I'm back from the visit to the consumer brand that wants a pneumatic hand rehabilitation glove for people whose hand is weak after a stroke. They sell under their own name, have it built under contract, and plan 20,000 sets a year. It is a middle-priced product, so cost counts, but it must not feel flimsy.

The set is a rechargeable table-top controller and a glove for the left hand. Air has to close and open a relaxed hand, all fingers together or any one alone. The healthy right hand must also be able to lead the exercise, with no wire between the hands.

- **Hand:** one size. Joint to joint, the long fingers measure 40 and 31 mm, then 24 mm to the tip; the thumb measures 35 and 24 mm. Fingers are up to 60 mm round and 23 mm apart.
- **Movement:** from straight to at least 60° at the knuckles and 70° at the middle joints; thumb 40° and 50°. The user sets the stroke between 1 and 9 seconds.
- **Exercise:** hold a filled paper cup, 0.2 kg.
- **Running time:** 3 hours on a charge, from any 5 V, 1 A USB-C charger.
- **Mass:** whole set up to 1.3 kg, with no more than 300 g on the weak hand.
- **Controller:** within 250 x 170 x 95 mm with the glove connected, hose not counted. The hand works up to 0.8 m away.
- **Massage accessory:** theirs, with a 6.3 mm round spigot, 6 mm long. It needs 13.3 to 24 kPa and must never see more than 35 kPa.
- **Safety:** the fingers go free if power fails, and the user can free them with one pull.
- **Home use:** spills on the control face get wiped off with a damp cloth. The controller will be knocked off a bedside table, 0.7 m high.

**Design reasoning**

**Curling a finger from its back**

The hand is relaxed, so I need modest torque over a large range. I design for a loose fist: 70° at the knuckle, 90° at the middle joint (80° for the little finger) and 50° at the end joint, with 50° and 60° at the thumb.

My first thought is a hinged frame along both sides of each finger. A finger 60 mm round is 19 mm wide, and at 23 mm spacing that leaves 4 mm between neighbours, or 2 mm for each hinge and its link. It would also have to line up with every user's joints. So the wearer's own joints are the pivots, and everything sits on the back of the hand. An actuator there gets longer, the finger under it does not, and the finger curls. Suction shortens it again.

The actuator is a bellows, 17 mm over the crests and 10.4 mm at the roots. Its mean diameter of 13.4 mm, taken at mid-wall, gives 141 mm², so 80 kPa pushes with 11.3 N. Its axis lies 23 mm above the joint, which makes 0.26 N m before losses. The folds are free and arch over a bent joint; I estimate that 0.056 N m is left at 90°, and 0.04 N m once the cloth has taken its share. A neater 12 mm bellows with folds as deep has 55 mm² and a 20.5 mm lever, or 0.09 N m before losses. With the same proportion lost, the cloth would take about four fifths of what is left.

**One bellows for thirteen joints**

Rigid blocks hold the bellows to the finger. With a 20 mm gap centred on every joint, bones of 40, 35 and 31 mm want blocks of 20, 15 and 11 mm. The 11 mm block fails: two bellows necks take 3.6 mm each from its ends, leaving 3.8 mm for a 4.3 mm pipe stem. So I use 20 mm blocks, with 11 mm ones only at the tips, where a single bellows ends, at a constant 40 mm pitch and let the joint lie anywhere from 6 to 15 mm into its gap. One bellows then serves all thirteen joints, 260,000 a year, which pays for blow moulding. The grade is an EVA with 18% vinyl acetate, 45 MPa; ordinary LDPE is about four times as stiff and would eat the torque.

Inside each middle block an acetal pipe joins two bellows. Its noses reach into them and meet the next pipe's nose when the finger is straight, so suction cannot bend a finger backwards. A nylon base is tacked to the cloth like a button, and a white ABS block snaps over it and clamps the necks. Pressing two hooks through the block's top windows frees it for repair. These pieces are injection moulded.

**What the cloth costs**

The fingers are 1.5 mm faced neoprene, die-cut flat, and the cuff is 2 mm. A long finger bending 210° in all, with the cloth 10 mm from the joints, wants 37 mm more length on its back. Pleats at the knuckles, creases over the middle joints and a pocket 17 mm longer than the finger supply part of it; stretch supplies the rest. The bases are therefore stitched only in two rows 11 mm apart, under their blocks or just beside them, which leaves 29 mm of cloth free over a joint and 23 mm over a last one.

The palms of fingers, thumb and cuff, and the hand strap where it crosses the palm, are printed with silicone dots for grip. The cloth where the wrist flap's hooks land stays bare.

The cuff opens on the little finger's side and closes with a hook flap. Five 4 x 6 mm TPU tubes run through a box at the wrist that grips them, and a webbing tether from the box to the cuff takes a pull on the hose.

**Pressure, suction and five fingers in a small case**

A second pump for suction would add 140 g. Two three-way valves of 16.5 g each swap one pump's inlet and outlet instead. Five more valves choose the fingers and an eighth feeds the massage outlet. With a relief valve and a pressure tapping, that makes ten seats at 14 mm pitch. In one row they need 140 mm, but the case is only about 128 mm wide inside at that place. So two identical manifold halves are welded face to face, with five seats above and five below.

The finger valves vent when they are off. Relief valves open at -50 and +90 kPa on the manifold and at 30 kPa on the massage outlet.

The pump lies beside three 3 Ah 18650 cells stacked in a triangle. A ribbed bridge holds both down, a clamp holds the motor's end, and a guard keeps the pack off the main board's pins. The pump runs straight from the pack; the valves and logic run on 5 V. Valves pull in one at a time and are held at half duty, so a 1.2 W coil takes 0.3 W.

The case is two ABS mouldings with a level seam at the widest line, so both halves draw straight off their cores; the USB window needs a slide. The control face is two 1 mm acrylic panels, printed behind and bonded all over. Touch keys and lights work through them, so there is no opening to leak.

The healthy hand wears a thin knit glove with a membrane switch in the palm and a 433 MHz transmitter on the back. Its coin cell sits under a lid with two screws.

**Building and repairing it**

The grip is printed on the cut cloth. Bases are sewn to the open cloth before the fingers are closed; then come the pipe and bellows chains, the blocks and the tubes. In the controller the battery and guard go in first. Manifold, valves, pump, hoses and glove socket follow as one unit, then the bridge, the motor clamp, the main board and the lid. The price is battery service: after the lid's four screws, ten more hold the board, bridge and guard.

**Against the brief**

- **Movement:** the geometry gives every angle asked for, with at least 10° to spare. The 0.04 N m left at a fully bent middle joint is an estimate, so this is to be tested. Suction gives 50 kPa x 141 mm² = 7 N to straighten. It will not overcome a strongly spastic hand, the little finger's end joint is not driven, and the thumb must curl 30° from rest before the index can pass it.
- **Fit:** met for the long fingers and thumb, with joints at the brief's spacings and pockets about 70 mm round inside for 60 mm. Not shown for the little finger: its pocket ends 41 mm beyond the middle joint, too short if 31 + 24 mm holds there too. The buyer must give its length, and the pocket be cut to suit.
- **Stroke:** missed at 1 s for the whole hand. Filling bellows and tubes to 80 kPa takes about 173 mL of free air, and 8 L/min is 133 mL/s, so 1.3 s at best and over 2 s as the pump's flow drops. One finger alone needs about 39 mL, or 0.3 s at full flow. A bigger pump costs mass and charge; may 1 s hold for single fingers only? At 9 s the pump must be slowed to 19 mL/s for the whole hand and about 4 mL/s for one finger, to be tested.
- **Cup:** to be tested. At end-of-range torque, 0.05 N m at 55 mm is 0.9 N a finger, about 3.5 N from four. With plain cloth and friction of 0.3 on both sides that would hold 2.1 N against 2.0 N, which is no margin. The palm must also back the cup, as the thumb alone resists only about 1 N (0.05 N m at 47 mm). Hence the printed silicone grip; friction of 0.6 would hold 4.2 N, to be tested on a wet cup.
- **Finger choice and mirror mode:** met, with a valve for each finger and a radio link, except that the index alone stops against an uncurled thumb before its full stroke. Is that pinch enough? The switch reports only open or closed, not how far.
- **Running time:** to be tested; 33 Wh at an estimated mean of 7 W, with pauses between strokes, is 4.8 hours. If the pump never pauses, 2.6 A empties the 9 Ah pack in 3.5 hours. Three 2 Ah cells of the same size would last only 2.3 hours, so I pay the higher price of 3 Ah cells. Charging is through USB-C at 5 V; at 1 A it takes about 8 hours instead of 5. Working from any such charger needs a 5.1 kΩ resistor on each CC line, which isn't drawn yet.
- **Mass:** the set is estimated at 1,170 g and the driven glove at 235 g; both are inside the 1,300 g and 300 g allowed, to be weighed.
- **Size and reach:** met; 217 x 150 x 85 mm over plug grip and outlet cap, within 250 x 170 x 95 mm, and about 0.85 m of free hose between plug and wrist box for the 0.8 m.
- **Massage:** the outlet's bore, 6.4 mm at its narrowest, takes the 6.3 mm spigot but neither seals nor holds it, so an O-ring must be added there. The outlet's own relief valve opens at 30 kPa. Holding 13.3 to 24 kPa by the manifold's pressure sensor, and staying under 35 kPa at the pump's full 8 L/min, are both to be tested.
- **Release:** missed for the one pull; met for loss of power, which vents the fingers. Pulling the plug vents them too, but doing it with one hand is to be tested. The plug's O-rings must hold 13 N of air at 80 kPa; I estimate 18 to 37 N of grip. The controller weighs only about 9 N, so it slides unless the user braces it. There is no separate emergency stop. A magnetic key on a pull cord must cut the power before the controller slides, which takes about 4.5 N if the feet grip with a friction of 0.5; its force is to be tested. Still to be worked out are the key's place on the case, a magnet and steel that let go well below that force, and a reed switch that the steel does not shield.
- **Wiping:** met on the control face.
- **Fall:** to be tested on every face. Stopped in 3.5 mm, 0.7 m is 200 g, so in a fall on the lid a 140 g pump pushes with 275 N. A plain arch over it would take only 40 to 50 N at 30 MPa, so the arch has ribs. The pump's weight is centred 23.5 mm behind the bridge and would tip the motor into the main board, so the clamp holds the motor 48 mm behind the bridge. It takes 275 N x 23.5 / 48 = 135 N, at about 29 MPa in its feet. That leaves 140 N for the ribbed arch, at about 27 MPa. The ribs over the battery carry their half of its 150 g at about 29 MPa. The 3.5 mm is assumed; a stop shorter than about 3.4 mm would exceed 30 MPa, and needs thicker feet and ribs.
- **Price:** not costed. Shared mouldings are my main saving. Whether it feels solid is to be judged on a sample.

The model that follows does not yet have the pull key, the massage seal or the USB-C resistors. Please hold its release until all three are in, every test above is passed, and both questions and the little finger's length are answered.

design.py (build123d, millimetres) builds the pieces and their assembly, and ends with product, the parts list, where each made piece names the folder of its shop programs. Its other words: bodies: what moves as one, the first standing still; joins: how the copies of a body hold; joints: a tree, each at 0 in the pose drawn; loose: taken away before the rest moves; stops: copies that meet at the end of a range; springs: their two ends; cables: drawn only; order: each copy with the way it comes from, and how far; show: about six seconds of the product at work; prop: only held or worked on; flexes: a piece that bends as the hinge; slings: cloth or cord fast to two bodies; limbs: a latch, tab or flap that bends as part of its piece; yearly: how many are made in a year; spec: the ratings, loads, sizes and flows of such a product; drives: what moves each axis; tools: tool points with their payload. Part 1 of 3:

FILE: design.py
import math
from functools import cache

from build123d import *


UP = (Align.CENTER, Align.CENTER, Align.MIN)
DOWN = (Align.CENTER, Align.CENTER, Align.MAX)
ALONG_X, ALONG_Y = Rot(0, 90, 0), Rot(-90, 0, 0)
DRAFT = 1
SLOPE = math.tan(math.radians(DRAFT))
FINE_SLOPE = math.tan(math.radians(0.6))  # ribs, bosses and bores

# Controller case
CASE_A, CASE_B, SEAM = 73, 103, 43  # half width, half length, height of the seam
WALL = 2.4
FOOT_D, FOOT_H, FOOT_X, FOOT_Y = 12, 2, 30, 54
BOWL = [(21, FOOT_H), (10, 4), (2.3, 15), (0, SEAM)]  # control points of the lower shell: how far in from the seam, and how high
UPPER_ROWS = [(SEAM, CASE_A, CASE_B, 0, 2), (51, 72.2, 102.1, 0.9, 2.02), (59, 70.5, 100.2, 1.8, 2.06), (67, 67.8, 97.2, 2.7, 2.12), (74.5, 64.3, 93.8, 3.6, 2.2), (80, 60.5, 90.2, 4, 2.26)]  # outlines of the upper shell: height, half width, half length, then tilt and fullness of the far half
LIP_H, LIP_SET, LIP_PLAY = 2, 1.25, 0.1
COLUMN_X, COLUMN_Y, COLUMN_ZS = 50, 48, (56, 66)
COLUMNS = [(x, y, z) for y, z in zip((-COLUMN_Y, COLUMN_Y), COLUMN_ZS) for x in (-COLUMN_X, COLUMN_X)]
COLUMN_D, WELL_D, WELL_FLOOR = 10, 6.6, 2.5
BOSS_D, PILOT_D, PILOT_DEEP, CORE_D, CLEAR_D = 6, 2.3, 10, 3, 3.2  # for 2.9 screws
SMALL_BOSS_D, SMALL_PILOT_D, SMALL_CLEAR_D = 4.4, 1.7, 2.5  # for 2.2 screws
RIB = 1.3
VENT_W, VENT_L, VENT_PITCH, VENT_COUNT, VENT_Y = 1.6, 14, 5, 7, -66
BUZZER_AT, SOUND_Y, SOUND_L, SOUND_COUNT = (-9.5, 80), 77.5, 7, 3  # under the main board, over slots in the floor
USB_W, USB_H, USB_Z, USB_FACE = 9.8, 4.2, 48.3, 102.5  # USB-C receptacle: its mouth lies within 0.3 of the skin, so that a plug seats
USB_EDGE = USB_FACE - 1.2  # of the main board

# Panels: places are given in the plane of the oval
PANEL_TILT = 4
PANEL = Location((0, -2.5, 78), (PANEL_TILT, 0, 0))
PANEL_T, PANEL_PLAY, DECK_T, STEP = 1, 0.2, 2, 3.6
OVAL_A, OVAL_B, OVAL_Y = 55.5, 65.5, 23
BEZEL_TOP, BEZEL_FOOT, RIM_BLEND = (60, 70), (65, 75), 0.8
CRESCENT_A, CRESCENT_B, CRESCENT_Y = 59, 89.5, 2.5
TIMER_AT, TIMER_SIZE = (0, -4), (30, 14)
LEVELS_AT, LEVEL_SIZE = [(-36, 26), (36, 26)], (10, 13)
DISPLAY_H, DIGIT_W, DIGIT_H, DIGIT_PITCH, SEGMENT_W = 6, 4.4, 9, 7.4, 0.9  # 0.36 inch LED digits
BOARD_DEEP = 7.2  # from a panel's face to the board under it
KEY, KEY_LINE, MODE_KEY_D, CRESCENT_KEY_D = 9.5, 1, 12, 10
OVAL_KEYS, MODE_KEY = [(-36, 9.5), (36, 9.5), (-28.5, -7), (28.5, -7)], (0, -35)
START_KEY, CRESCENT_KEYS = (0, -72.5), [(-30, -57.5), (30, -57.5)]
MODE_LIGHTS, MODE_LIGHT_D = [(x, -22) for x in (-15, -5, 5, 15)], 3
FINGER_LIGHTS, FINGER_LIGHT_D = [(30, 49.5), (13.5, 71), (0.5, 73), (-12.5, 69.5), (-27, 60)], 3.6
GAUGE_BARS, GAUGE_BAR = [(24.5, y) for y in (61, 64.2, 67.4)], (4.4, 1.6)
WINDOW_PLAY, GUIDE_T, GUIDE_BOSS, WELL_WALL, LIGHT_BORE = 0.2, 1.5, 0.8, 1.1, 2.6
GUIDE_TOP = -PANEL_T - DECK_T
DISPLAY_OUTLINE = [(-14, -44), (14, -44), (38, -17), (46, 4), (46, 34), (36, 58), (29, 73), (12, 80), (-12, 80), (-29, 73), (-36, 58), (-46, 34), (-46, 4), (-38, -17)]
DISPLAY_SCREWS = [(-22, -23), (22, -23), (-22, 20), (22, 20), (0, 58)]
KEYPAD_OUTLINE = [(-10, -80.5), (10, -80.5), (37, -63), (37, -50), (-37, -50), (-37, -63)]
KEYPAD_SCREWS = [(-15, -66), (15, -66)]
BOARD_T = 1.6
TOUCH_D, TOUCH_WIRE, TOUCH_FREE = 6.5, 0.4, 9  # a spring round each key's LED presses on the panel

# Socket, plug and massage outlet
PORTS, PORT_PITCH, PORT_Z = 5, 8, 49
PORT_XS = [PORT_PITCH * (k - (PORTS - 1) / 2) for k in range(PORTS)]
PLUG_W, PLUG_H, PLUG_R, PLUG_PLAY = 46, 8.6, 2, 0.15
PLUG_RIBS, PLUG_RIB_T, PLUG_RIB_PITCH, PLUG_WEB, PLUG_PIPE_D = 7, 1.8, 3.4, 4.2, 6.4
PLUG_L = (PLUG_RIBS - 1) * PLUG_RIB_PITCH + PLUG_RIB_T
KEY_X, KEY_W, KEY_H = 20, 1.4, 1.2  # the plug goes in one way up
SOCKET_FLOOR, SOCKET_WALL, RIM_W, RIM_T, RIM_LEAN = -92, 1.55, 1.1, 1.3, 0.2
SPIGOT_D, SPIGOT_L, PORT_D, PORT_BOSS_D = 6.3, 6, 6.5, 9.4  # the greased O-rings are squeezed by 18%
ORING_BORE, ORING_CORD, PLUG_CORD, ORING_GROOVE, ORING_AT = 4, 1, 1.5, 2, 3.2
GLAND_D, GLAND_DEEP = 5.5, 1.4  # the valves' stems are sealed on their sides, so no seal loads the shelf
PLUG_BARB_L, PLUG_CONE_L, PLUG_TIP_D, PLUG_BARB_D, PLUG_SHANK_D = 12, 5, 3.7, 5, 4.5  # the tip enters the 4 x 6 tube freely, and the cone stretches it by 25%
NIPPLE_D, NIPPLE_L, AIRWAY_D, STEM_D, HOSE_BORE = 4.3, 6, 2.1, 4, 3.5  # for 3.5 x 6 hose
OUTLET_Y, OUTLET_D, OUTLET_FLANGE_D, OUTLET_FLANGE_T = -28, 9, 12, 1.4
CAP_L, CAP_W, CAP_T = 26, 9, 2
STUD_AT, STUD_D, STUD_HEAD_D = 9.6, 3, 4.6  # the cap hangs on a stud that is trapped in the seam


def on_seam(y, side):
    """The place on the seam at y: x points out of the case, z up."""
    x = side * CASE_A * math.sqrt(1 - (y / CASE_B) ** 2)
    return Location((x, y, SEAM), (0, 0, math.degrees(math.atan2(y / CASE_B**2, x / CASE_A**2))))


OUTLET = on_seam(OUTLET_Y, 1)

# Inside the controller
MANIFOLD_Y, VALVE_PITCH = -42, 14
MANIFOLD_W, MANIFOLD_D, MANIFOLD_T, MANIFOLD_EAR, SHELF_END = 74, 12, 2, 41, 26
VALVE_XS = [VALVE_PITCH * (k - (PORTS - 1) / 2) for k in range(PORTS)]
VALVE_W, VALVE_H, VALVE_HEAD, VALVE_COIL, VALVE_SCREW_Y = 13, 15, (-4, 6), (6, 26), 17
MANIFOLD_Z = PORT_Z - 2 * MANIFOLD_T - VALVE_H / 2
PUMP_X, PUMP_Y, PUMP_Z = -21, -10, MANIFOLD_Z - 2 * MANIFOLD_T - VALVE_H / 2
PUMP_D, PUMP_L, MOTOR_D, MOTOR_L, SLEEVE_T, SLEEVE_L, SLEEVE_BORE = 36, 34, 30, 42, 2, 22, 35
PUMP_PLAY, PUMP_STOP_W, PUMP_STOP_Z = 0.5, 20, PUMP_Z - 7
LIMITER_Y = 2.5  # from the massage valve's nipple to that of its relief valve
CELL_D, PACK_L, PACK_X, PACK_Y, PAD_T, PAD_FITTED, PAD_W, PAD_L = 18.8, 68, 25.5, 24, 2, 1.3, 22, 16  # three 18650 cells
PACK_Z = FOOT_H + WALL + PAD_FITTED
PACK_H = CELL_D * (1 + math.sin(math.radians(60)))
BRIDGE_Y, BRIDGE_W, BRIDGE_Z, BRIDGE_XS, BRIDGE_RIB_H, BRIDGE_RIB_TOP = 12, 16, 42, (-46, 2.8, 48.5), 7, 14
PUMP_RIB_X, PUMP_RIB_L, PUMP_RIB_Z = -24, 46, 13.3  # the ribs over the pump rise 7 above the arch, and end short of the sensor's hose
GUARD_Y, GUARD_L, GUARD_Z, GUARD_T, GUARD_PLAY = 38.5, 24, 21, 1.6, 0.3  # over the pack, 0.5 under the longest pins of the main board
GUARD_W, GUARD_SPAN, GUARD_EAR = 37, 46, 7
GUARD_SCREWS = [(PACK_X + side * GUARD_SPAN / 2, GUARD_Y) for side in (-1, 1)]
CLAMP_Y, CLAMP_L, CLAMP_XS = 60, 12, (PUMP_X - 21, PUMP_X + 21)  # over the end of the motor
MAIN_Z = SEAM + LIP_H
MAIN_OUTLINE = [(-53, 26), (53, 26), (53, 38), (43, 41), (43, 55), (49, 58), (49, 67), (38, 81), (23, 93), (6, 100), (6, USB_EDGE), (-6, USB_EDGE), (-6, 100), (-23, 93), (-38, 82), (-51, 66), (-51, 58), (-43, 55), (-43, 41), (-53, 38)]
MAIN_SCREWS = [(-48.5, 31), (48.5, 31), (2.8, 50), (-20, 84), (20, 84)]
VALVE_PLUGS = [(x, 30) for x in (-25, -17.5, -10, 14, 21.5, -40, -32.5, 29)]
PUMP_PLUG, BATTERY_PLUG, DISPLAY_PLUG, LEAD_HOLE = (36, 73), (19, 73), (-32, 52), (2, 72, 12)  # on the main board
MAIN_LINK, KEYPAD_LINK, DISPLAY_LINK = (-20, 40), (0, -35), (0, -57)  # ribbon sockets under the display board and the keypad
PLUG_TOP = 6  # JST PH and XH sockets
SENSOR_AT, SENSOR_W, SENSOR_H = (2, 37), 10, 7.6
ANTENNA_D, ANTENNA_L, ANTENNA_WIRE, ANTENNA_LEG, ANTENNA_HOLE = 4.5, 22, 0.5, 2, 0.9  # helical antenna for 433 MHz
MAIN_ANTENNA = Location((-37.5, 77), (0, 0, 40))
SWITCH = on_seam(76, -1)
SWITCH_IN, SWITCH_L, SWITCH_W, SWITCH_H, SWITCH_TRAVEL = 7.5, 8.6, 4.4, 4.5, 2
SWITCH_AT = SWITCH * Location((-SWITCH_IN, 0, MAIN_Z + BOARD_T - SEAM), (0, 0, 90))
SWITCH_PINS, SWITCH_PEGS = (-2, 0, 2), (-4.1, 4.1)
LEVER_X, LEVER_Z, LEVER_L = 2, 1.5, 4
KNOB_W, KNOB_H, KNOB_L, KNOB_SOCKET = 8, 5, 5.8, 3.3
KNOB_FLANGE_W, KNOB_FLANGE_T, KNOB_PLAY = 14, 1, 0.5  # the flange keeps it behind the wall

# Finger chains: x along the finger from a block's near end, z out of its back
BLOCK_L, TIP_L, BLOCK_W, BLOCK_H, BLOCK_WALL, BLOCK_R, BLOCK_LIFT = 20, 11, 16, 20, 1.6, 1.2, 0.3
SLIT_Y, SLIT_W, SLIT_L, TIP_SLIT_L, TIP_SLIT_X = 3.3, 1, 10, 4.4, 0.7
SIDE_WALL, ARM_T, HOOK, BASE_T = 2, 1.2, 0.55, 1.5
SEW_ROWS, TIP_SEW_ROWS = (-5.5, 5.5), (-7, 4)  # a base is tacked on under its block, which leaves 29 of cloth free over a joint and 23 over a last one
SEW_HOLE, SEW_PITCH, SEW_EDGE, TOE_W = 1.4, 3.8, 1.5, 7
GAP, AIR_Z = 20, 11.5  # between blocks; the bellows' axis above the cloth
PITCH = BLOCK_L + GAP
BELLOWS_D, ROOT_D, FOLDS, CREST_R, VALLEY_R = 17, 10.4, 14, 0.45, 0.25
NECK_T = 0.45  # the necks are sized on the blow pins
FOLD_T = 0.3  # the mean: a fold is blown 0.37 at its root and 0.25 at its crest, which gives the same thrust
BELLOWS_GRADE = "EVA, 18% vinyl acetate, 45 MPa"  # a soft polyethylene that is blown like LDPE; plain LDPE is four times too stiff
NECK_D, NECK_OUT, NECK_IN, COLLAR_D, COLLAR_L, SLOT_D = 10, 1.2, 2.8, 11, 1.4, 10.4
PEG, PEG_PLAY, PEG_BOSS, PEG_BOSS_H, HUB_L = 3, 0.2, 5.4, 5.6, 4.4  # a square peg locates each pipe, and the block holds it down by the necks
BEAD_D, PIPE_D, PIPE_BORE = 9.7, 7, 4.2  # the bead stretches a neck by 7%, and the block's slot squeezes its wall by 20% there
NOSE_PLAY, NOSE_NOTCH = 0.1, 1.4  # the pipes reach into a bellows, and meet when the finger is straight
CLOTH, THIN = 2, 1.5  # faced neoprene of cuff and straps, and of the fingers
FINGER_R, FINGER_HALF, THUMB_HALF, BONE_R = 11.5, 11.2, 12.5, 7.9
PALM_DEEP, PALM_STRIP, PALM_BOW, DART = 10, 4, 70, 0.3  # inside a finger, 70 round; its palm panel turns up to close the tip
PALM_START, FINGER_END, THUMB_START, THUMB_END, TIP_BONE = -21, 41, -14, 38, 16  # from the last joint; a pocket is 17 longer than the finger in it, and 14 than the thumb
CREASE_R, CREASE_FLAT = 1.5 * THIN, 0.3
CREASES, PLEAT_CREASES, LITTLE_CREASES = (79, -160, 162, -139), (85, -170, 121), (85, -169)  # the turns of the cloth that lies gathered over a middle joint, 7 of it, and over a knuckle, 5
PLEAT_W, PLEAT_START, PLEAT_AT, LITTLE_PLEAT_AT, BACK_START = 16, -4, 29, 27, 2.5  # a pleat is lapped with the cuff under one block, and with the finger's back under the next
CURL = 6  # of every joint at rest, with its bellows vented
BEAD_IN = BLOCK_WALL / 2
BEAD_SPAN = 2 * ((GAP / 2 + BEAD_IN) * math.cos(math.radians(CURL / 2)) + (FINGER_R + AIR_Z) * math.sin(math.radians(CURL / 2)))  # from bead to bead across a joint

# The driven glove: x toward the fingers, z out of the hand's back, the thumb at -y
HAND = Pos(-229.5, -26, 44.5) * Rot(0, 0, 60) * Rot(0, -8, 0) * Rot(-72, 0, 0)
WRIST_X, HEEL_X, RIM_X, BACK_X, RADIAL, FINGER_PITCH = -8, 25, 54, 62, -50, 23  # the palm of the cuff ends at RIM_X, and its back at BACK_X
FAR, NEAR = 15, 6
FINGERS = {  # the root block's place, and how far into each gap the wearer's joint lies: bones of 40, 31 and 24, the little knuckle 9 behind the middle one
    "thumb": (Pos(29.5, RADIAL + FINGER_R, -9) * Rot(0, 46.5, 0) * Rot(90, 0, 0), (FAR, GAP / 2)),
    "index": (Pos(35, -1.5 * FINGER_PITCH, 2) * Rot(0, 0, -1.5) * Rot(0, -8, 0) * Rot(11, 0, 0), (FAR, FAR, NEAR)),
    "middle": (Pos(33.5, -0.5 * FINGER_PITCH, 3.5) * Rot(0, -1, 0), (FAR, FAR, NEAR)),
    "ring": (Pos(33, 0.5 * FINGER_PITCH, 1.5) * Rot(0, 2, 0), (FAR, FAR, NEAR)),
    "little": (Pos(34.5, 1.5 * FINGER_PITCH, -4) * Rot(0, 6, 0) * Rot(-5, 0, 0), (NEAR, NEAR)),
}
KNUCKLES = list(FINGERS)[1:]
RADIAL_LINE, SEAT_HALF, CUFF_SEAM_Z = [(RADIAL, z) for z in (-36, -20, -2, 8)], 8.5, -9
PALM_RIM = [(49, -10), (42, -23), (15, -29), (-8, -44), (-24, -66), (RADIAL, -60)]
PALM_HEEL = [(46, -10), (38, -25), (15, -34), (-8, -46), (-26, -57), (RADIAL, -51)]
WRIST_AT, WRIST_R, FOREARM_L = (-8, -12), 30, 22
WRIST_ANGLES = [205, 188, 172, 158, 146, 135, 124, 113, 102, 91, 80, 69, 58, 46, 33, 18, -4, -28, -56, -88, -112, -136]
HEM_W, HEM_T = 5, 1
OPENING_Y = 21  # on the little finger's side the binding ends, and the first 50 of the seam are left open to get the hand in
THUMB_WEB = -2  # from the last joint: where the thumb's back widens toward the palm, and its seam begins
THUMB_BACK = [(-30, THUMB_HALF, 0), (-43, 9, 0), (-8.5, -27.5, 0), (-5, -25, 1), (-7, -16, 3), (THUMB_WEB, -THUMB_HALF, 0)]  # from the last joint: along the cuff's edge to the corner on the palm's side; x, y, radius
SIDE_PANEL = [(BACK_X, 11, 0), (BACK_X, CUFF_SEAM_Z, 0), (RIM_X, CUFF_SEAM_Z, 0), (RIM_X, -28, 0), (74, -28, 4), (93, -11, 4), (97, 15.5, 0), (74, 15, 0)]  # x, z, radius

# Straps: the corners before the bend, width, radius and angle of the bend, and the corners after it
STRAP_L, STRAP_W, STRAP_WAIST, TAPE_L, TAPE_W, TAPE_T = 63, 28, 20, 24, 15, 1.5  # waisted in the web of the thumb, clear of the index
STRAP_LOW, STRAP_HIGH = -STRAP_WAIST / 2, STRAP_W - STRAP_WAIST / 2
TAPE_AT = (19 - STRAP_L, (STRAP_LOW + STRAP_HIGH) / 2)
STRAP = Pos(35.5, RADIAL - TAPE_T, 16) * Rot(0, 39, 0) * Rot(90, 0, 0) * Pos(STRAP_L, -TAPE_AT[1])
HAND_STRAP = ([(-8, STRAP_HIGH, 12), (-STRAP_L, STRAP_HIGH, 12), (-STRAP_L, STRAP_LOW, 12)], STRAP_WAIST, 3, 111, [(16, STRAP_LOW, 0), (30, -16, 0), (42.5, -30.2, 0), (67.6, -19.1, 0), (26, 1, 0), (6, 6, 0)])
FLAP_W, FLAP_R, FLAP_TURN, FLAP_TAPE_TURN = 24, 20, 102, 28
FLAP = Pos(21.5, 21, -8) * Rot(0, 0, 126) * Rot(-6, 0, 0) * Rot(0, 28, 0) * Pos(0, 0, FLAP_R)
WRIST_FLAP = ([(-4, FLAP_W / 2, 1), (-4, -FLAP_W / 2, 1)], FLAP_W, FLAP_R, FLAP_TURN, [(39, -FLAP_W / 2, 22), (37, 44, 10), (22, 42, 4), (10, FLAP_W / 2, 0)])
FLAP_TAPE = ([(-1, FLAP_W / 2 - 2, 0), (-1, 2 - FLAP_W / 2, 0)], FLAP_W - 4, FLAP_R - TAPE_T, FLAP_TAPE_TURN, [(9, 2 - FLAP_W / 2, 1), (9, FLAP_W / 2 - 2, 1)])
TETHER_W, TETHER_T, TETHER_L, TETHER_X, TETHER_HOLES = 20, 1.5, 45, 50.5, [(x, y) for x in (8, 13) for y in (-5, 5)]
TETHER = ([(-TETHER_L, TETHER_W / 2, 1), (-TETHER_L, -TETHER_W / 2, 1)], TETHER_W, 10, 21, [(14, -TETHER_W / 2, 1), (14, TETHER_W / 2, 1)])
THREAD_D, STITCH_PITCH, STITCH_W = 0.5, 3.5, 1.8
TUBE_D, TUBE_BORE, TUBE_PITCH = 6, 4, 7
BOX = Pos(-38, -10, 50) * Rot(0, 28, 0)
BOX_L, BOX_W, BOX_H, BOX_WALL, BOX_R, BOX_SCREW_Y, BOX_SEAT = 38, 50, 16, 2, 3, 21, 4.6
BOX_GRIP = 0.5  # on the tubes
HOSE_LEAD, HOSE_RUNS, HOSE_WAY = 60, 6, [(-450, -250, 6), (-350, -530, -12), (-80, -540, -6), (15, -360, 2)]  # control points of the hose, which is 1 m long
CUP_AT, CUP_H, CUP_TOP, CUP_BASE, CUP_T, CUP_RIM = (-120, 55.2), 95, 71, 54, 0.6, 3

# The mirror glove, on a fist that lies palm up: x toward the knuckles
FIST = Location((92.5, -115.5, 7.5), (0, 0, 92))
KNIT, FIST_LOW, FIST_TOP, FIST_R = 1, 8, 44, 16  # its cloth; the inside of back and palm, and of the rolls between them
FIST_OUTLINE = [(-12, -26), (-12, 32), (96.5, -2.5), (107.5, -69), (99, -82), (51, -82)]  # inside the cloth: wrist, little finger's side, knuckles, thumb's side
FIST_MIDDLE, FIST_SEAM_Z = (FIST_LOW + FIST_TOP) / 2, 35  # the seam between the mesh palm and the smooth side
FIST_CUFF_X, BINDING_W, BINDING_T = 8, 6, 1
PALM_FOLD_X, PALM_FOLD_END, PALM_FOLD_DEEP, PALM_FOLD_R, PALM_FOLD_W = 56, -29, 14, 3, 4.5  # the fist gathers 23 of the palm here, which the open hand takes up
STALLS = Plane(FIST_OUTLINE[2], (Vector(FIST_OUTLINE[3]) - FIST_OUTLINE[2]).rotate(Axis.Z, 90), (0, 0, 1)).location  # x points out of the fingers' backs
STALL_PITCH, STALL_DEEP, STALL_TOP, STALL_WEB = 16.5, 16, 49, 41  # each finger has a tongue of the back, and a gusset round its palm side
STALL_YS = [KNIT - STALL_PITCH * (k + 0.5) for k in range(4)]
MIRROR_THUMB, THUMB_L, THUMB_R, THUMB_STRIP, THUMB_TAPER = Location((82, -57.5, 59), (0, 0, -23)) * Rot(0, -27, 0) * Rot(12, 0, 0), 58, 10.5, 1, 12  # x points out of its mouth
THUMB_HOLE_AT, THUMB_HOLE = Location((57, -45.5), (0, 0, -23)), (23, 15.5)
RIGHT_THUMB, FINGER_ENDS = [(82, -57.5, 59), (96, -59, 66)], [(81, -11, 55), (69, -23, 53), (72, -35, 53)]  # where the wearer's thumb and fingertips lie
RADIO_AT = Location((56, -33, 7.5), (0, 180, 0))  # outside, on the back of the hand
RADIO_L, RADIO_W, RADIO_H, RADIO_WALL, RADIO_CELL_Y = 42, 42, 15, 1.5, 2  # the cell lifts out of its holder once the lid is off
RADIO_BOARD, RADIO_BOARD_T, RADIO_BOARD_Z, RADIO_SCREWS = (38, 38), 1, 6.4, [(-14, 14), (14, -14)]
RADIO_WELL_D, RADIO_WELL_BOSS_D, RADIO_WELL_FLOOR = 4.6, 7, 1.6
RADIO_SEAT = RADIO_BOARD_Z + RADIO_BOARD_T + RADIO_WELL_FLOOR
RADIO_LEAD_AT, RADIO_LEAD_D, RADIO_PLUG, RADIO_RESTS, RADIO_ANTENNA = (10, 9), 3, (-5, 14.5), [(-15, -4), (15, 14)], Pos(-15, -15.5)
PALM_SWITCH_AT, PALM_SWITCH = (73, -29, FIST_TOP - 1), (16, 22, 1)


# Shapes that several pieces share


def loop(points):
    return Wire([Edge.make_spline(points, periodic=True, parameters=list(range(len(points) + 1)))])


def egg(z, a, b, tilt=0, full=2):
    """An outline of the case: an ellipse, fuller in its far half."""
    turns = [2 * math.pi * k / 32 for k in range(32)]
    reach = lambda t: (abs(math.cos(t)) ** full + math.sin(t) ** full) ** (-1 / full) if math.sin(t) > 0 else 1
    return loop([(Location((0, 0, z), (tilt, 0, 0)) * Pos(a * reach(t) * math.cos(t), b * reach(t) * math.sin(t))).position for t in turns])


def rows_within(rows, wall):
    """The rows of the surface that lies so far inside."""
    out = []
    for k, (z, a, b, *rest) in enumerate(rows):
        before, after = rows[max(k - 1, 0)], rows[min(k + 1, len(rows) - 1)]
        lean = math.atan2(after[1] - before[1], after[0] - before[0])
        out.append((z + wall * math.sin(lean), a - wall * math.cos(lean), b - wall * math.cos(lean), *rest))
    return out


def rings_within(rings, depth):
    """Rings across x, drawn in so that a skin of that thickness is left."""
    out = []
    for k, ring in enumerate(rings):
        before, after, centre = rings[max(k - 1, 0)], rings[min(k + 1, len(rings) - 1)], sum(ring, Vector()) / len(ring)
        normals = [(ring[(i + 1) % len(ring)] - ring[i - 1]).cross(after[i] - before[i]).normalized() for i in range(len(ring))]
        side = math.copysign(1, sum(n.dot(p - centre) for n, p in zip(normals, ring)))
        out.append([p - Vector(0, n.Y, n.Z) * (side * depth / (1 - n.X**2)) for n, p in zip(normals, ring)])
    return out


def lofted(rings):
    return Solid.make_loft([loop(ring) for ring in rings])


def slab(x=(-500, 500), y=(-500, 500), z=(-500, 500)):
    return Solid.make_box(x[1] - x[0], y[1] - y[0], z[1] - z[0], Plane(origin=(x[0], y[0], z[0])))


def rod(start, end, d, d_end=None):
    way = Vector(end) - Vector(start)
    plane = Plane(origin=start, z_dir=way)
    return Solid.make_cylinder(d / 2, way.length, plane) if d_end in (None, d) else Solid.make_cone(d / 2, d_end / 2, way.length, plane)


def way(place, direction=(1, 0, 0)):
    return (place * Pos(direction)).position - place.position


def ball(centre, r):
    return Pos(centre) * Solid.make_sphere(r)


def post(x, y, tip, root, d, slope=FINE_SLOPE):
    """A round boss or core pin, d across at its tip and drafted toward its root."""
    return rod((x, y, tip), (x, y, root), d, d + 2 * slope * abs(tip - root))


def blade(length, width, tip, root, slope=FINE_SLOPE):
    """A rib or slot of that size at its tip, drafted toward its root."""
    grow = 2 * slope * abs(tip - root)
    return Solid.make_loft([Wire.make_rect(length + g, width + g, Plane.XY.offset(z)) for z, g in ((tip, 0), (root, grow))], ruled=True)


def turned(profile):
    """A solid of revolution about x from points (x, radius)."""
    with BuildPart() as part:
        with BuildSketch():
            with BuildLine():
                Polyline(*profile, close=True)
            make_face()
        revolve(axis=Axis.X)
    return part.part


# Controller case


@cache
def lower_body(wall=0.0):
    bowl = Edge.make_bezier(*BOWL)
    points = [bowl @ (k / 14) + (bowl % (k / 14)).rotate(Axis.Z, -90) * wall for k in range(15)]
    if wall:
        points[0], points[-1] = Vector(points[0].X, FOOT_H + wall), points[-1] + bowl % 1 * (LIP_H + 1)
    return Solid.make_loft([egg(p.Y, CASE_A - p.X, CASE_B - p.X) for p in points])


@cache
def upper_body(wall=0.0):
    rows = rows_within(UPPER_ROWS, wall)
    if wall:
        rows[0] = (SEAM - 1, CASE_A - wall + 0.1, CASE_B - wall + 0.1, 0, 2)
    deck = wall / WALL * (PANEL_T + DECK_T)
    with BuildPart() as step:  # what is taken away round the bezel
        with BuildSketch(Plane.XY.offset(-STEP - deck)):
            with Locations((0, OVAL_Y - 70)):
                Rectangle(170, 140)
        extrude(amount=3 * STEP)
        for z, k in ((-STEP - deck - 1, -1 / STEP), (2 * STEP - deck + 1, 3 + 1 / STEP)):
            with BuildSketch(Plane.XY.offset(z)):
                with Locations((0, OVAL_Y)):
                    Ellipse(*[foot + (top - foot) * k - wall * 0.6 for top, foot in zip(BEZEL_TOP, BEZEL_FOOT)])
        loft(mode=Mode.SUBTRACT)
    with BuildPart() as body:
        add(Solid.make_loft([egg(*row) for row in rows]))
        add(PANEL * slab(z=(-deck, 50)), mode=Mode.SUBTRACT)
        add(PANEL * (step.part & slab(y=(-200, OVAL_Y - 3))), mode=Mode.SUBTRACT)
        if not wall:  # the rims of bezel and crescent are blended
            level = lambda edge, z: all(abs((PANEL.inverse() * Pos(edge @ t)).position.Z - z) < 0.01 for t in (0.1, 0.5, 0.9))
            fillet([e for e in body.edges() if level(e, 0) or (level(e, -STEP) and e.geom_type == GeomType.BSPLINE)], RIM_BLEND)
    return body.part


def pillars():
    """x, y and height of each screw boss that stands on the floor."""
    return [(x, MANIFOLD_Y, MANIFOLD_Z - MANIFOLD_T) for x in (-MANIFOLD_EAR, MANIFOLD_EAR)] + [(x, BRIDGE_Y, BRIDGE_Z) for x in BRIDGE_XS] + [(x, y, MAIN_Z) for x, y in MAIN_SCREWS] + [(x, y, GUARD_Z) for x, y in GUARD_SCREWS] + [(x, CLAMP_Y, PUMP_Z) for x in CLAMP_XS]


def outlet_notches():
    return [OUTLET * rod((-6, y, 0), (30, y, 0), size + 0.2) for y, size in ((0, OUTLET_D), (STUD_AT, STUD_D))]


def make_lower_shell():
    floor = FOOT_H + WALL
    with BuildPart() as inside:
        add([post(x, y, z, 0, COLUMN_D) for x, y, z in COLUMNS])
        add([post(x, y, z, 0, BOSS_D) for x, y, z in pillars()])
        add([Pos(PUMP_X, BRIDGE_Y + y) * blade(PUMP_D, RIB, PUMP_Z - 10, 0) for y in (-7, 7)])  # pump saddles
        add(rod((PUMP_X, 0, PUMP_Z), (PUMP_X, 30, PUMP_Z), PUMP_D + 2 * SLEEVE_T), mode=Mode.SUBTRACT)
        add(Pos(PUMP_X, PUMP_Y + PUMP_L + MOTOR_L - 8) * blade(MOTOR_D - 2, RIB, PUMP_Z - 10, 0))  # stops the motor in a fall
        add(rod((PUMP_X, 40, PUMP_Z), (PUMP_X, 70, PUMP_Z), MOTOR_D + 2), mode=Mode.SUBTRACT)
        for y, out in ((PUMP_Y, -1), (PUMP_Y + PUMP_L + MOTOR_L, 1)):  # a gusseted stop at each end of the pump
            add(Pos(PUMP_X, y + out * (PUMP_PLAY + RIB / 2)) * blade(PUMP_STOP_W, RIB, PUMP_STOP_Z, 0))
            add([Pos(PUMP_X + x, y + out * (PUMP_PLAY + RIB / 2 + 3)) * blade(RIB, 6, PUMP_STOP_Z - 1, 0) for x in (-5, 5)])
        add([Pos(x, MANIFOLD_Y) * blade(RIB, 15, MANIFOLD_Z - MANIFOLD_T - PILOT_DEEP - 1, 0) for x in (-MANIFOLD_EAR, MANIFOLD_EAR)])  # stiffen the manifold's pillars
        add([Pos(PACK_X, PACK_Y + side * (PACK_L / 2 + 1)) * blade(24, RIB, floor + 8, 0) for side in (-1, 1)])  # battery bay
        add([Pos(PACK_X + x, PACK_Y + side * (PACK_L / 2 + 4)) * blade(RIB, 6, floor + 7, 0) for x in (-7, 7) for side in (-1, 1)])
        add([Pos(PACK_X + side * (CELL_D + 1), PACK_Y + 10) * blade(RIB, 12, PACK_Z + CELL_D / 2, 0) for side in (-1, 1)])
        add(Pos(GUARD_SCREWS[1]) * blade(2 * RIB, 14, GUARD_Z - 0.5, 0))  # ties the guard's pillar to its neighbours
        add(lower_body(WALL / 2) + slab(z=(SEAM, 100)), mode=Mode.INTERSECT)
    with BuildPart() as shell:
        add(lower_body())
        with BuildSketch(Plane.XY.offset(SEAM)):
            Ellipse(CASE_A - LIP_SET, CASE_B - LIP_SET)
        extrude(amount=LIP_H)
        add(lower_body(WALL), mode=Mode.SUBTRACT)
        add(inside.part)
        add([post(x, y, z - WELL_FLOOR, 0, WELL_D) for x, y, z in COLUMNS], mode=Mode.SUBTRACT)
        add([rod((x, y, z - WELL_FLOOR - 1), (x, y, z + 1), CLEAR_D) for x, y, z in COLUMNS], mode=Mode.SUBTRACT)
        add([post(x, y, z - PILOT_DEEP, z + 1, PILOT_D - 0.15) for x, y, z in pillars()], mode=Mode.SUBTRACT)
        add([post(x, y, z - PILOT_DEEP - 1.5, 0, CORE_D) for x, y, z in pillars()], mode=Mode.SUBTRACT)
        with BuildSketch():  # air inlet and sound outlet
            with Locations((BUZZER_AT[0], SOUND_Y)):
                with GridLocations(VENT_PITCH, 0, SOUND_COUNT, 1):
                    SlotOverall(SOUND_L, VENT_W, rotation=90)
            with Locations((0, VENT_Y)):
                with GridLocations(VENT_PITCH, 0, VENT_COUNT, 1):
                    SlotOverall(VENT_L, VENT_W, rotation=90)
        extrude(amount=floor + 1, mode=Mode.SUBTRACT)
        add(slab((-PLUG_W / 2 - 2, PLUG_W / 2 + 2), (-120, SOCKET_FLOOR), (SEAM, SEAM + 5)), mode=Mode.SUBTRACT)
        add([*outlet_notches(), OUTLET * slab((-6, 6), (-OUTLET_FLANGE_D / 2 - 1, STUD_AT + STUD_HEAD_D / 2 + 1), (0, 5))], mode=Mode.SUBTRACT)
    return shell.part


def oval_outline(play=0.0):
    with BuildSketch() as outline:
        with Locations((0, OVAL_Y)):
            Ellipse(OVAL_A + play, OVAL_B + play)
    return outline.sketch


def crescent_outline(play=0.0):
    with BuildSketch() as outline:
        with Locations((0, CRESCENT_Y)):
            Ellipse(CRESCENT_A + play, CRESCENT_B + play, rotation=180)
        with Locations((0, OVAL_Y)):
            Ellipse(*[size + 0.6 - play for size in BEZEL_FOOT], mode=Mode.SUBTRACT)
        with Locations((0, -16 + play + 100)):
            Rectangle(200, 200, mode=Mode.SUBTRACT)
    return outline.sketch


def key_windows(squares, rounds, d, grow):
    with BuildSketch() as windows:
        with Locations(*squares):
            RectangleRounded(KEY + 2 * grow, KEY + 2 * grow, 1.6 + grow)
        with Locations(*rounds):
            Circle(d / 2 + grow)
    return windows.sketch


def oval_keys(grow):
    return key_windows(OVAL_KEYS, [MODE_KEY], MODE_KEY_D, grow)


def crescent_keys(grow):
    return key_windows([START_KEY], CRESCENT_KEYS, CRESCENT_KEY_D, grow)


def light_windows(mode_d, finger_d, grow=0.0):
    with BuildSketch() as windows:
        with Locations(*MODE_LIGHTS):
            Circle(mode_d / 2 + grow)
        with Locations(*FINGER_LIGHTS):
            Circle(finger_d / 2 + grow)
        with Locations(*GAUGE_BARS):
            Rectangle(*[size + 2 * grow for size in GAUGE_BAR])
    return windows.sketch


def display_windows(play):
    with BuildSketch() as windows:
        for places, size in (([TIMER_AT], TIMER_SIZE), (LEVELS_AT, LEVEL_SIZE)):
            with Locations(*places):
                Rectangle(*[s + 2 * play for s in size])
    return windows.sketch


def socket_outline(grow=0.0, flange=0.0):
    """The socket's body, seen from the plug."""
    wall = PLUG_PLAY + SOCKET_WALL + grow
    with BuildSketch() as outline:
        RectangleRounded(PLUG_W + 2 * wall, PLUG_H + 2 * (wall + flange), PLUG_R + wall - 1)
    return outline.sketch


def seam_notches():
    """The openings of the upper shell that reach down to the seam."""
    wall = PLUG_PLAY + SOCKET_WALL + 0.1
    socket = Pos(0, -110) * blade(PLUG_W + 2 * wall, 36, PORT_Z + PLUG_H / 2 + wall, SEAM - 1, SLOPE)
    knob = SWITCH * Pos(10, 0) * blade(32, KNOB_W + SWITCH_TRAVEL + 2 * KNOB_PLAY, LIP_H + BOARD_T + SWITCH_W / 2 + KNOB_H / 2 + KNOB_PLAY, -1, SLOPE)
    return [socket, knob, *outlet_notches()]


def usb_window():
    with BuildPart() as window:
        with BuildSketch(Plane.XZ.offset(-CASE_B + 3.5)):
            with Locations((0, USB_Z)):
                RectangleRounded(USB_W, USB_H, 1)
        extrude(amount=-40)
    return window.part


def usb_room(grow=0.0):
    """The way in for the receptacle."""
    receptacle = Pos(0, CASE_B - 4.3) * blade(14 + 2 * grow, 5 + 2 * grow, USB_Z + USB_H / 2 + 0.4 + grow, SEAM - 1)
    return receptacle + Pos(0, USB_EDGE - 2) * blade(13 + 2 * grow, 4.4 + 2 * grow, MAIN_Z + BOARD_T + 0.3 + grow, SEAM - 1)


def lip_room(grow=0.0):
    with BuildPart() as room:
        with BuildSketch(Plane.XY.offset(SEAM - 1)):
            Ellipse(CASE_A - LIP_SET + LIP_PLAY + grow, CASE_B - LIP_SET + LIP_PLAY + grow)
        extrude(amount=LIP_H + 1.2 + grow)
    return room.part


def make_upper_shell():
    with BuildPart() as inside:
        for x, y, z in COLUMNS:
            add(post(x, y, z, 90, BOSS_D))
            add(Location((x, y), (0, 0, math.degrees(math.atan2(y / CASE_B**2, x / CASE_A**2)))) * Pos(9, 0) * blade(15, RIB, z + 4, 90))
        add(upper_body(WALL * 0.6), mode=Mode.INTERSECT)
    with BuildPart() as face:  # recesses for the panels, and the deck's openings for lights, keys and displays
        extrude(Pos(0, 0, -PANEL_T) * oval_outline(PANEL_PLAY), PANEL_T + 1)
        extrude(Pos(0, 0, -STEP - PANEL_T) * crescent_outline(PANEL_PLAY), PANEL_T + 0.1)
        with BuildSketch(Plane.XY.offset(-PANEL_T)):
            add(light_windows(MODE_LIGHT_D, FINGER_LIGHT_D, WINDOW_PLAY))
            add(display_windows(0.35))
            add(oval_keys(WINDOW_PLAY))
        extrude(amount=-DECK_T - 0.5)
        with BuildSketch(Plane.XY.offset(-STEP - PANEL_T)):
            add(crescent_keys(WINDOW_PLAY))
        extrude(amount=-DECK_T - 0.5)
        for z, screws in ((GUIDE_TOP, DISPLAY_SCREWS), (GUIDE_TOP - STEP, KEYPAD_SCREWS)):  # room for the light guides' bosses
            add([post(x, y, z + GUIDE_BOSS + 0.1, z - 0.5, SMALL_BOSS_D + 0.3) for x, y in screws])
    with BuildPart() as shell:
        add(upper_body())
        add(upper_body(WALL), mode=Mode.SUBTRACT)
        add(lip_room(), mode=Mode.SUBTRACT)
        add(inside.part)
        add([post(x, y, z + PILOT_DEEP + 2, z - 1, PILOT_D - 0.25) for x, y, z in COLUMNS], mode=Mode.SUBTRACT)
        add(PANEL * face.part, mode=Mode.SUBTRACT)
        add(seam_notches(), mode=Mode.SUBTRACT)
        add(usb_room(), mode=Mode.SUBTRACT)
        add(usb_window(), mode=Mode.SUBTRACT)
    return shell.part


def make_oval_panel():
    """One unbroken sheet, printed on its back and bonded all over, seals the deck; the lights shine through it."""
    with BuildPart() as panel:
        extrude(oval_outline(), PANEL_T)
    return panel.part


def make_crescent_panel():
    with BuildPart() as panel:
        extrude(crescent_outline(), PANEL_T)
    return panel.part


def light_guide(outline, screws, keys, lights=None, windows=None):
    """An opaque white plate under the deck: each LED has a well of its own from the board up, the keys' wells locate it, and its bosses carry the board. z = 0 is the panel's face."""
    foot = 0.1 - BOARD_DEEP
    with BuildPart() as guide:
        with BuildSketch(Plane.XY.offset(GUIDE_TOP)) as plate:
            Polygon(*outline, align=None)
            fillet(plate.vertices(), 2)
            if windows:
                add(windows, mode=Mode.SUBTRACT)
        extrude(amount=-GUIDE_T)
        extrude(Pos(0, 0, GUIDE_TOP) * keys(0), DECK_T - 0.1, dir=(0, 0, 1), taper=DRAFT)
        extrude(Pos(0, 0, GUIDE_TOP - GUIDE_T) * keys(0), foot - GUIDE_TOP + GUIDE_T, taper=DRAFT)
        extrude(Pos(0, 0, foot) * keys(-KEY_LINE), -foot, dir=(0, 0, 1), taper=DRAFT, mode=Mode.SUBTRACT)
        if lights:
            extrude(Pos(0, 0, foot) * lights(WELL_WALL), GUIDE_TOP - foot, dir=(0, 0, 1))
            extrude(Pos(0, 0, foot) * lights(0), -foot, dir=(0, 0, 1), mode=Mode.SUBTRACT)
        add([post(x, y, -BOARD_DEEP, GUIDE_TOP - GUIDE_T, SMALL_BOSS_D, SLOPE) for x, y in screws])
        add([post(x, y, GUIDE_TOP + GUIDE_BOSS, GUIDE_TOP, SMALL_BOSS_D - 0.1, SLOPE) for x, y in screws])
        add([post(x, y, 0, -BOARD_DEEP - 1, SMALL_PILOT_D - 0.1) for x, y in screws], mode=Mode.SUBTRACT)
    return guide.part


def make_oval_guide():
    return light_guide(DISPLAY_OUTLINE, DISPLAY_SCREWS, oval_keys, lambda grow: light_windows(LIGHT_BORE, LIGHT_BORE, grow), display_windows(0.3))


def make_crescent_guide():
    return light_guide(KEYPAD_OUTLINE, KEYPAD_SCREWS, crescent_keys)


def board(outline, holes, thickness=BOARD_T):
    with BuildPart() as pcb:
        with BuildSketch():
            Polygon(*outline, align=None)
            for x, y, d in holes:
                with Locations((x, y)):
                    Circle(d / 2, mode=Mode.SUBTRACT)
        extrude(amount=thickness)
    return pcb.part


def switch_holes():
    return [(*tuple((SWITCH_AT * Pos(x, 0)).position)[:2], d) for xs, d in ((SWITCH_PINS, 0.9), (SWITCH_PEGS, 1.5)) for x in xs]


RADIO_OUTLINE = [(x * RADIO_BOARD[0] / 2, y * RADIO_BOARD[1] / 2) for x, y in ((-1, -0.8), (-0.87, -1), (0.87, -1), (1, -0.8), (1, 0.8), (0.87, 1), (-0.87, 1), (-1, 0.8))]


def make_main_board():
    return board(MAIN_OUTLINE, [(x, y, CLEAR_D) for x, y in MAIN_SCREWS] + switch_holes() + [LEAD_HOLE, (*tuple(MAIN_ANTENNA.position)[:2], ANTENNA_HOLE)])


def make_display_board():
    return board(DISPLAY_OUTLINE, [(x, y, SMALL_CLEAR_D) for x, y in DISPLAY_SCREWS])


def make_keypad_board():
    return board(KEYPAD_OUTLINE, [(x, y, SMALL_CLEAR_D) for x, y in KEYPAD_SCREWS])


def make_radio_board():
    return board(RADIO_OUTLINE, [(x, y, SMALL_CLEAR_D) for x, y in RADIO_SCREWS] + [(*tuple(RADIO_ANTENNA.position)[:2], ANTENNA_HOLE)], RADIO_BOARD_T)


def segments(digits):
    """The bars of seven-segment digits."""
    long, high = DIGIT_W - SEGMENT_W - 0.4, DIGIT_H / 2 - SEGMENT_W - 0.4
    with BuildSketch() as bars:
        with GridLocations(DIGIT_PITCH, 0, digits, 1):
            with GridLocations(0, DIGIT_H / 2, 1, 3):
                Rectangle(long, SEGMENT_W)
            with GridLocations(DIGIT_W, DIGIT_H / 2, 2, 2):
                Rectangle(SEGMENT_W, high)
    return bars.sketch


def make_digits(size, digits):
    """The lit part of a bought display."""
    with BuildPart() as lit:
        with Locations((0, 0, DISPLAY_H - 2)):
            Box(size[0] - 2, size[1] - 2, 1, align=UP)
        extrude(Pos(0, 0, DISPLAY_H - 1) * segments(digits), 1)
    return lit.part


def make_display(size, digits):
    with BuildPart() as case:
        Box(*size, DISPLAY_H, align=UP)
        add(make_digits(size, digits), mode=Mode.SUBTRACT)
    return case.part


def make_touch_spring():
    with BuildPart() as spring:
        Cylinder(TOUCH_D / 2, BOARD_DEEP - PANEL_T, align=UP)
        Cylinder(TOUCH_D / 2 - TOUCH_WIRE, BOARD_DEEP - PANEL_T, align=UP, mode=Mode.SUBTRACT)
    return spring.part


def make_antenna():
    """The coil lies on the board along x; its leg is soldered in at the origin."""
    r = ANTENNA_D / 2
    with BuildPart() as antenna:
        add(rod((ANTENNA_LEG, 0, r), (ANTENNA_LEG + ANTENNA_L, 0, r), ANTENNA_D))
        add(rod((0, 0, r), (ANTENNA_LEG + ANTENNA_L, 0, r), ANTENNA_D - 2 * ANTENNA_WIRE), mode=Mode.SUBTRACT)
        add(slab((-ANTENNA_WIRE / 2, ANTENNA_LEG + 1), (-ANTENNA_WIRE / 2, ANTENNA_WIRE / 2), (0.1, ANTENNA_WIRE + 0.1)))
        add(rod((0, 0, ANTENNA_WIRE), (0, 0, -2.2), ANTENNA_WIRE - 0.02))
    return antenna.part


# Socket and plug: y = 0 is the floor of the socket, z = 0 the ports' height


def case_prism(grow, lean=0.0):
    """The case's outline at the seam, in the socket's coordinates; with lean it follows the upper shell."""
    with BuildPart() as prism:
        for z in (-40, 40):
            with BuildSketch(Plane.XY.offset(z)):
                with Locations((0, -SOCKET_FLOOR)):
                    Ellipse(*[size + grow - lean * (z + 4) for size in (CASE_A, CASE_B)])
        loft()
    return prism.part


def make_socket():
    depth, back = 14, SPIGOT_L + 2
    with BuildPart() as rim:
        extrude(Plane.XZ * socket_outline(0, RIM_W), depth)
        add(case_prism(RIM_T + 0.1, RIM_LEAN), mode=Mode.INTERSECT)
        add(case_prism(0.1, RIM_LEAN), mode=Mode.SUBTRACT)
    with BuildPart() as lug:  # hooks behind the lower shell's wall
        add(slab((-8, 8), (-depth, 0), (-PLUG_H / 2 - SOCKET_WALL - 2.4, -PLUG_H / 2 - 1)))
        add(case_prism(-WALL - 0.35), mode=Mode.INTERSECT)
        add(case_prism(-WALL - 2.2), mode=Mode.SUBTRACT)
    with BuildPart() as socket:
        extrude(Plane.XZ.offset(-SOCKET_WALL) * socket_outline(-0.2), depth + SOCKET_WALL, taper=-0.6)
        add(case_prism(RIM_T / 2, RIM_LEAN), mode=Mode.INTERSECT)
        add([rim.part, lug.part])
        with BuildSketch(Plane.XZ):
            RectangleRounded(PLUG_W + 2 * PLUG_PLAY, PLUG_H + 2 * PLUG_PLAY, PLUG_R)
        extrude(amount=depth, taper=-0.6, mode=Mode.SUBTRACT)
        add(Pos(KEY_X, 0, PLUG_H / 2) * Rot(90, 0, 0) * blade(KEY_W, 2 * KEY_H, 6, 0))
        with Locations(*[Location((x, 0, 0), (0, 0, 90)) for x in PORT_XS]):
            add(turned([(1, 0), (1, PORT_BOSS_D / 2), (back, PORT_BOSS_D / 2 - 0.1), (back, NIPPLE_D / 2 + 0.2), (back + NIPPLE_L, NIPPLE_D / 2), (back + NIPPLE_L, 0)]))
            add(turned([(0, 0), (0, PORT_D / 2 + 0.3), (0.7, PORT_D / 2 + 0.03), (SPIGOT_L + 0.4, PORT_D / 2 - 0.03), (SPIGOT_L + 0.4, AIRWAY_D / 2), (back + NIPPLE_L, AIRWAY_D / 2 - 0.08), (back + NIPPLE_L, 0)]), mode=Mode.SUBTRACT)
    return socket.part


def plug_airway():
    """One of the plug's five bores, along x from the spigot's tip."""
    end = -PLUG_L - PLUG_BARB_L
    middle = (SPIGOT_L + end) / 2
    return [(SPIGOT_L, AIRWAY_D / 2 + 0.1), (middle, AIRWAY_D / 2 - 0.06), (middle, AIRWAY_D / 2 - 0.12), (end, AIRWAY_D / 2 + 0.05)]

def make_plug():
    groove = (ORING_AT - ORING_GROOVE / 2, ORING_AT + ORING_GROOVE / 2)
    spigot = [(SPIGOT_L, SPIGOT_D / 2 - 0.4), (SPIGOT_L - 0.6, SPIGOT_D / 2), (groove[1], SPIGOT_D / 2), (groove[1], ORING_BORE / 2 + 0.02), (groove[0], ORING_BORE / 2 + 0.02), (groove[0], SPIGOT_D / 2), (0, SPIGOT_D / 2)]
    crest = PLUG_CONE_L - PLUG_L - PLUG_BARB_L
    barb = [(-PLUG_L, PLUG_SHANK_D / 2), (crest, PLUG_SHANK_D / 2), (crest, PLUG_BARB_D / 2), (-PLUG_L - PLUG_BARB_L, PLUG_TIP_D / 2)]
    with BuildPart() as half:
        for k in range(PLUG_RIBS):
            grip = 1.6 * (k == PLUG_RIBS - 1)
            with BuildPart() as fin:
                add(Pos(0, -PLUG_RIB_T / 2 - k * PLUG_RIB_PITCH) * blade(PLUG_W + grip - 0.15, PLUG_RIB_T - 0.15, (PLUG_H + grip) / 2, 0, SLOPE))
                fillet([e for e in fin.edges().group_by(Axis.Z)[-1] if e.length < 3], PLUG_R)
        for side in (-1, 1):  # the two slanted ribs of the grip
            add(Location((side * 13, -PLUG_L + 6.5), (0, 0, side * 30)) * blade(PLUG_RIB_T - 0.2, 12, PLUG_H / 2 + 0.3, 0, SLOPE))
        add(Pos(0, -PLUG_L / 2) * blade(PLUG_W - 4, PLUG_L - 1, PLUG_WEB / 2, 0, SLOPE))
    with BuildPart() as plug:
        add(half.part)
        mirror(about=Plane.XY)
        with Locations(*[Location((x, 0, 0), (0, 0, 90)) for x in PORT_XS]):
            add(turned([(SPIGOT_L, 0), *spigot, (-0.5, SPIGOT_D / 2), (-0.5, PLUG_PIPE_D / 2), (-PLUG_L + 0.5, PLUG_PIPE_D / 2), (-PLUG_L + 0.5, barb[0][1]), *barb[1:], (barb[-1][0], 0)]))
            add(turned([(SPIGOT_L, 0), *plug_airway(), (barb[-1][0], 0)]), mode=Mode.SUBTRACT)
        add(slab((KEY_X - KEY_W / 2 - 0.3, KEY_X + KEY_W / 2 + 0.3), (-6.5, 1), (PLUG_H / 2 - KEY_H - 0.25, 9)), mode=Mode.SUBTRACT)
    return plug.part


def make_outlet():
    inner, back, lean = -WALL - 1.1, -SPIGOT_L - 0.4, 0.05  # its faces are drafted toward their rims
    outside = [(0.2 + OUTLET_FLANGE_T - lean, OUTLET_FLANGE_D / 2), (0.2 + lean, OUTLET_FLANGE_D / 2), (0.2, OUTLET_D / 2), (inner, OUTLET_D / 2), (inner - lean, OUTLET_FLANGE_D / 2), (inner - OUTLET_FLANGE_T + lean, OUTLET_FLANGE_D / 2), (inner - OUTLET_FLANGE_T, OUTLET_D / 2), (back + lean, OUTLET_D / 2)]
    bore = [(back - NIPPLE_L, AIRWAY_D / 2 + 0.08), (back + 1.6, AIRWAY_D / 2 - 0.02), (back + 1.6, PORT_D / 2 - 0.05), (1, PORT_D / 2 + 0.02), (0.2 + OUTLET_FLANGE_T, PORT_D / 2 + 0.4)]
    with BuildPart() as outlet:
        add(turned([*outside, (back, NIPPLE_D / 2 + 0.2), (back - NIPPLE_L, NIPPLE_D / 2), *bore]))
    return outlet.part


def make_outlet_cap():
    behind = -OUTLET_FLANGE_T - WALL - 1.3
    with BuildPart() as cap:  # z points out of the case
        with BuildSketch():
            SlotOverall(CAP_L, CAP_W)
        extrude(amount=CAP_T)
        with BuildSketch(Plane.XY.offset(CAP_T)):
            Circle(3.8)
            with Locations((-CAP_L / 2 + 4.2, 0)):
                RectangleRounded(4.6, 6, 1.5)  # finger tab
        extrude(amount=2.8, taper=8)
        Cone(PORT_D / 2 - 0.1, PORT_D / 2 + 0.25, 4.5, align=DOWN)  # stopper
        add(post(0, 0, 2, -5, 2.8), mode=Mode.SUBTRACT)
        add([rod((STUD_AT, 0, 0), (STUD_AT, 0, behind), STUD_D), rod((STUD_AT, 0, behind), (STUD_AT, 0, behind - 1.8), STUD_HEAD_D, STUD_D)])
    return cap.part


def make_knob():
    with BuildPart() as knob:  # z points out of the case
        add(blade(KNOB_W - 0.2, KNOB_H - 0.2, KNOB_L, 0, SLOPE))
        fillet(knob.edges().group_by(Axis.Z)[-1], 0.6)
        add(blade(KNOB_FLANGE_W, KNOB_H - 1, KNOB_FLANGE_T, 0, SLOPE))
        Box(LEVER_X - 0.06, LEVER_Z - 0.06, KNOB_SOCKET, align=UP, mode=Mode.SUBTRACT)
    return knob.part


# Air circuit


def hose(runs, bore=HOSE_BORE, stretched=()):
    """Tube along the runs; stretched: rows of length, outside and bore for an end that goes on over a barb."""
    across, lengths = Plane(runs[0] @ 0, z_dir=runs[0] % 0).x_dir, []
    for run in runs:
        steps = 1 if run.geom_type == GeomType.LINE else max(8, round(run.length / 9))
        lengths.append([])
        for u in range(steps + 1):
            ahead = run % (u / steps)
            across = (across - ahead * across.dot(ahead)).normalized()
            lengths[-1].append((Plane(run @ (u / steps), across, ahead), TUBE_D, bore))
    end = lengths[-1][-1][0]
    for length, *sizes in stretched:
        lengths.append([lengths[-1][-1], (end.offset(length), *sizes)])
    ring = lambda row, k: loop([row[0].from_local_coords(Vector(row[k] / 2, 0).rotate(Axis.Z, turn)) for turn in range(0, 360, 36)])
    walls = [face for k in (1, 2) for rows in lengths for face in Shell.make_loft([ring(row, k) for row in rows]).faces()]
    return Solid(Shell([*walls, *[Face(ring(row, 1), [ring(row, 2)]) for row in (lengths[0][0], lengths[-1][-1])]])).fix()


def jumper(start, points, end, leaving=(0, 1, 0), arriving=(0, 1, 0), lead=9):
    """A hose from the tip of one nipple to the tip of another."""
    start, end, leaving, arriving, grip = Vector(start), Vector(end), Vector(leaving), Vector(arriving), NIPPLE_L - 0.5
    if not points and (end - start).cross(leaving).length < 0.01:
        return hose([Edge.make_line(start - leaving * grip, end + arriving * grip)])
    return hose([Edge.make_line(start - leaving * grip, start), Edge.make_bezier(start, start + leaving * lead, *points, end - arriving * lead, end), Edge.make_line(end, end + arriving * grip)])


PORT_TIP, VALVE_TIP = SOCKET_FLOOR + SPIGOT_L + 2 + NIPPLE_L, NIPPLE_L - VALVE_HEAD[0]
SENSOR = Pos(*SENSOR_AT, MAIN_Z + BOARD_T)
LIMITER = Pos(VALVE_XS[3], MANIFOLD_Y + VALVE_TIP, PUMP_Z)


def make_finger_hose(k):
    return jumper((0, PORT_TIP, 0), [], (VALVE_XS[k] - PORT_XS[k], MANIFOLD_Y - VALVE_TIP, 0))


def make_pump_hose():
    return jumper((0, MANIFOLD_Y + VALVE_TIP, 0), [], (0, PUMP_Y - NIPPLE_L, 0))


def make_sensor_hose():
    return jumper((0, MANIFOLD_Y + VALVE_TIP, PUMP_Z), [(3, -9, 24), (3, -12, 58)], (SENSOR * Pos(0, -SENSOR_W / 2 - NIPPLE_L, SENSOR_H / 2)).position, lead=16)


def make_massage_hose():
    return jumper((LIMITER * Pos(VALVE_TIP, LIMITER_Y)).position, [], (OUTLET * Pos(-SPIGOT_L - 0.4 - NIPPLE_L, 0)).position, (1, 0, 0), way(OUTLET), 16)


def make_pressure_sensor():
    with BuildPart() as sensor:
        Box(SENSOR_W, SENSOR_W, SENSOR_H, align=UP)
        add(rod((0, 0, SENSOR_H / 2), (0, -SENSOR_W / 2 - NIPPLE_L, SENSOR_H / 2), NIPPLE_D))
        add(rod((0, 0, SENSOR_H / 2), (0, -20, SENSOR_H / 2), AIRWAY_D), mode=Mode.SUBTRACT)
    return sensor.part


def make_manifold_half():
    """Two of these, welded face to face, make the manifold and carry all eight valves."""
    with BuildPart() as half:
        with BuildSketch():
            RectangleRounded(MANIFOLD_W, MANIFOLD_D, 2)
            SlotCenterToCenter(2 * MANIFOLD_EAR, 8)
        extrude(amount=MANIFOLD_T)
        with BuildSketch(Plane.XY.offset(MANIFOLD_T)):
            with Locations((0, (SHELF_END - MANIFOLD_D / 2) / 2)):
                RectangleRounded(MANIFOLD_W, SHELF_END + MANIFOLD_D / 2, 2)
        extrude(amount=MANIFOLD_T)
        with BuildSketch():
            RectangleRounded(MANIFOLD_W - 8, MANIFOLD_D - 5, 2)  # air channel
            with GridLocations(2 * MANIFOLD_EAR, 0, 2, 1):
                Circle(CLEAR_D / 2)
        extrude(amount=MANIFOLD_T, mode=Mode.SUBTRACT)
        with Locations(*[(x, 0, 2 * MANIFOLD_T) for x in VALVE_XS]):
            CounterBoreHole(STEM_D / 2 + 0.1, GLAND_D / 2, GLAND_DEEP, MANIFOLD_T)
            Cone(GLAND_D / 2, GLAND_D / 2 + 0.2, 0.3, align=DOWN, mode=Mode.SUBTRACT)
            with Locations((0, VALVE_SCREW_Y)):
                Hole(1.4, MANIFOLD_T)
        for x in (2 - MANIFOLD_W / 2, MANIFOLD_W / 2 - 2):  # pins and holes locate the halves
            add(rod((x, 3, 0), (x, 3, -1.2), 1.5, 1.3))
            add(rod((x, -3, 0), (x, -3, 1.5), 1.6, 1.5), mode=Mode.SUBTRACT)
    return half.part


def make_valve_head():
    """z = 0 is the mounting face; the common port points to -y, the supply port down, the vent to +y."""
    z = VALVE_H / 2
    with BuildPart() as head:
        add(slab((-VALVE_W / 2, VALVE_W / 2), VALVE_HEAD, (0, VALVE_H - 1)))
        fillet(head.edges().filter_by(Axis.Y).group_by(Axis.Z)[-1], 3)
        add(rod((0, 0, z), (0, VALVE_HEAD[0] - NIPPLE_L, z), NIPPLE_D))
        add(rod((0, 0, 0), (0, 0, -3), STEM_D))
        add([rod((0, 1, z), (0, -20, z), AIRWAY_D), rod((0, 0, z), (0, 0, -4), AIRWAY_D)], mode=Mode.SUBTRACT)
    return head.part
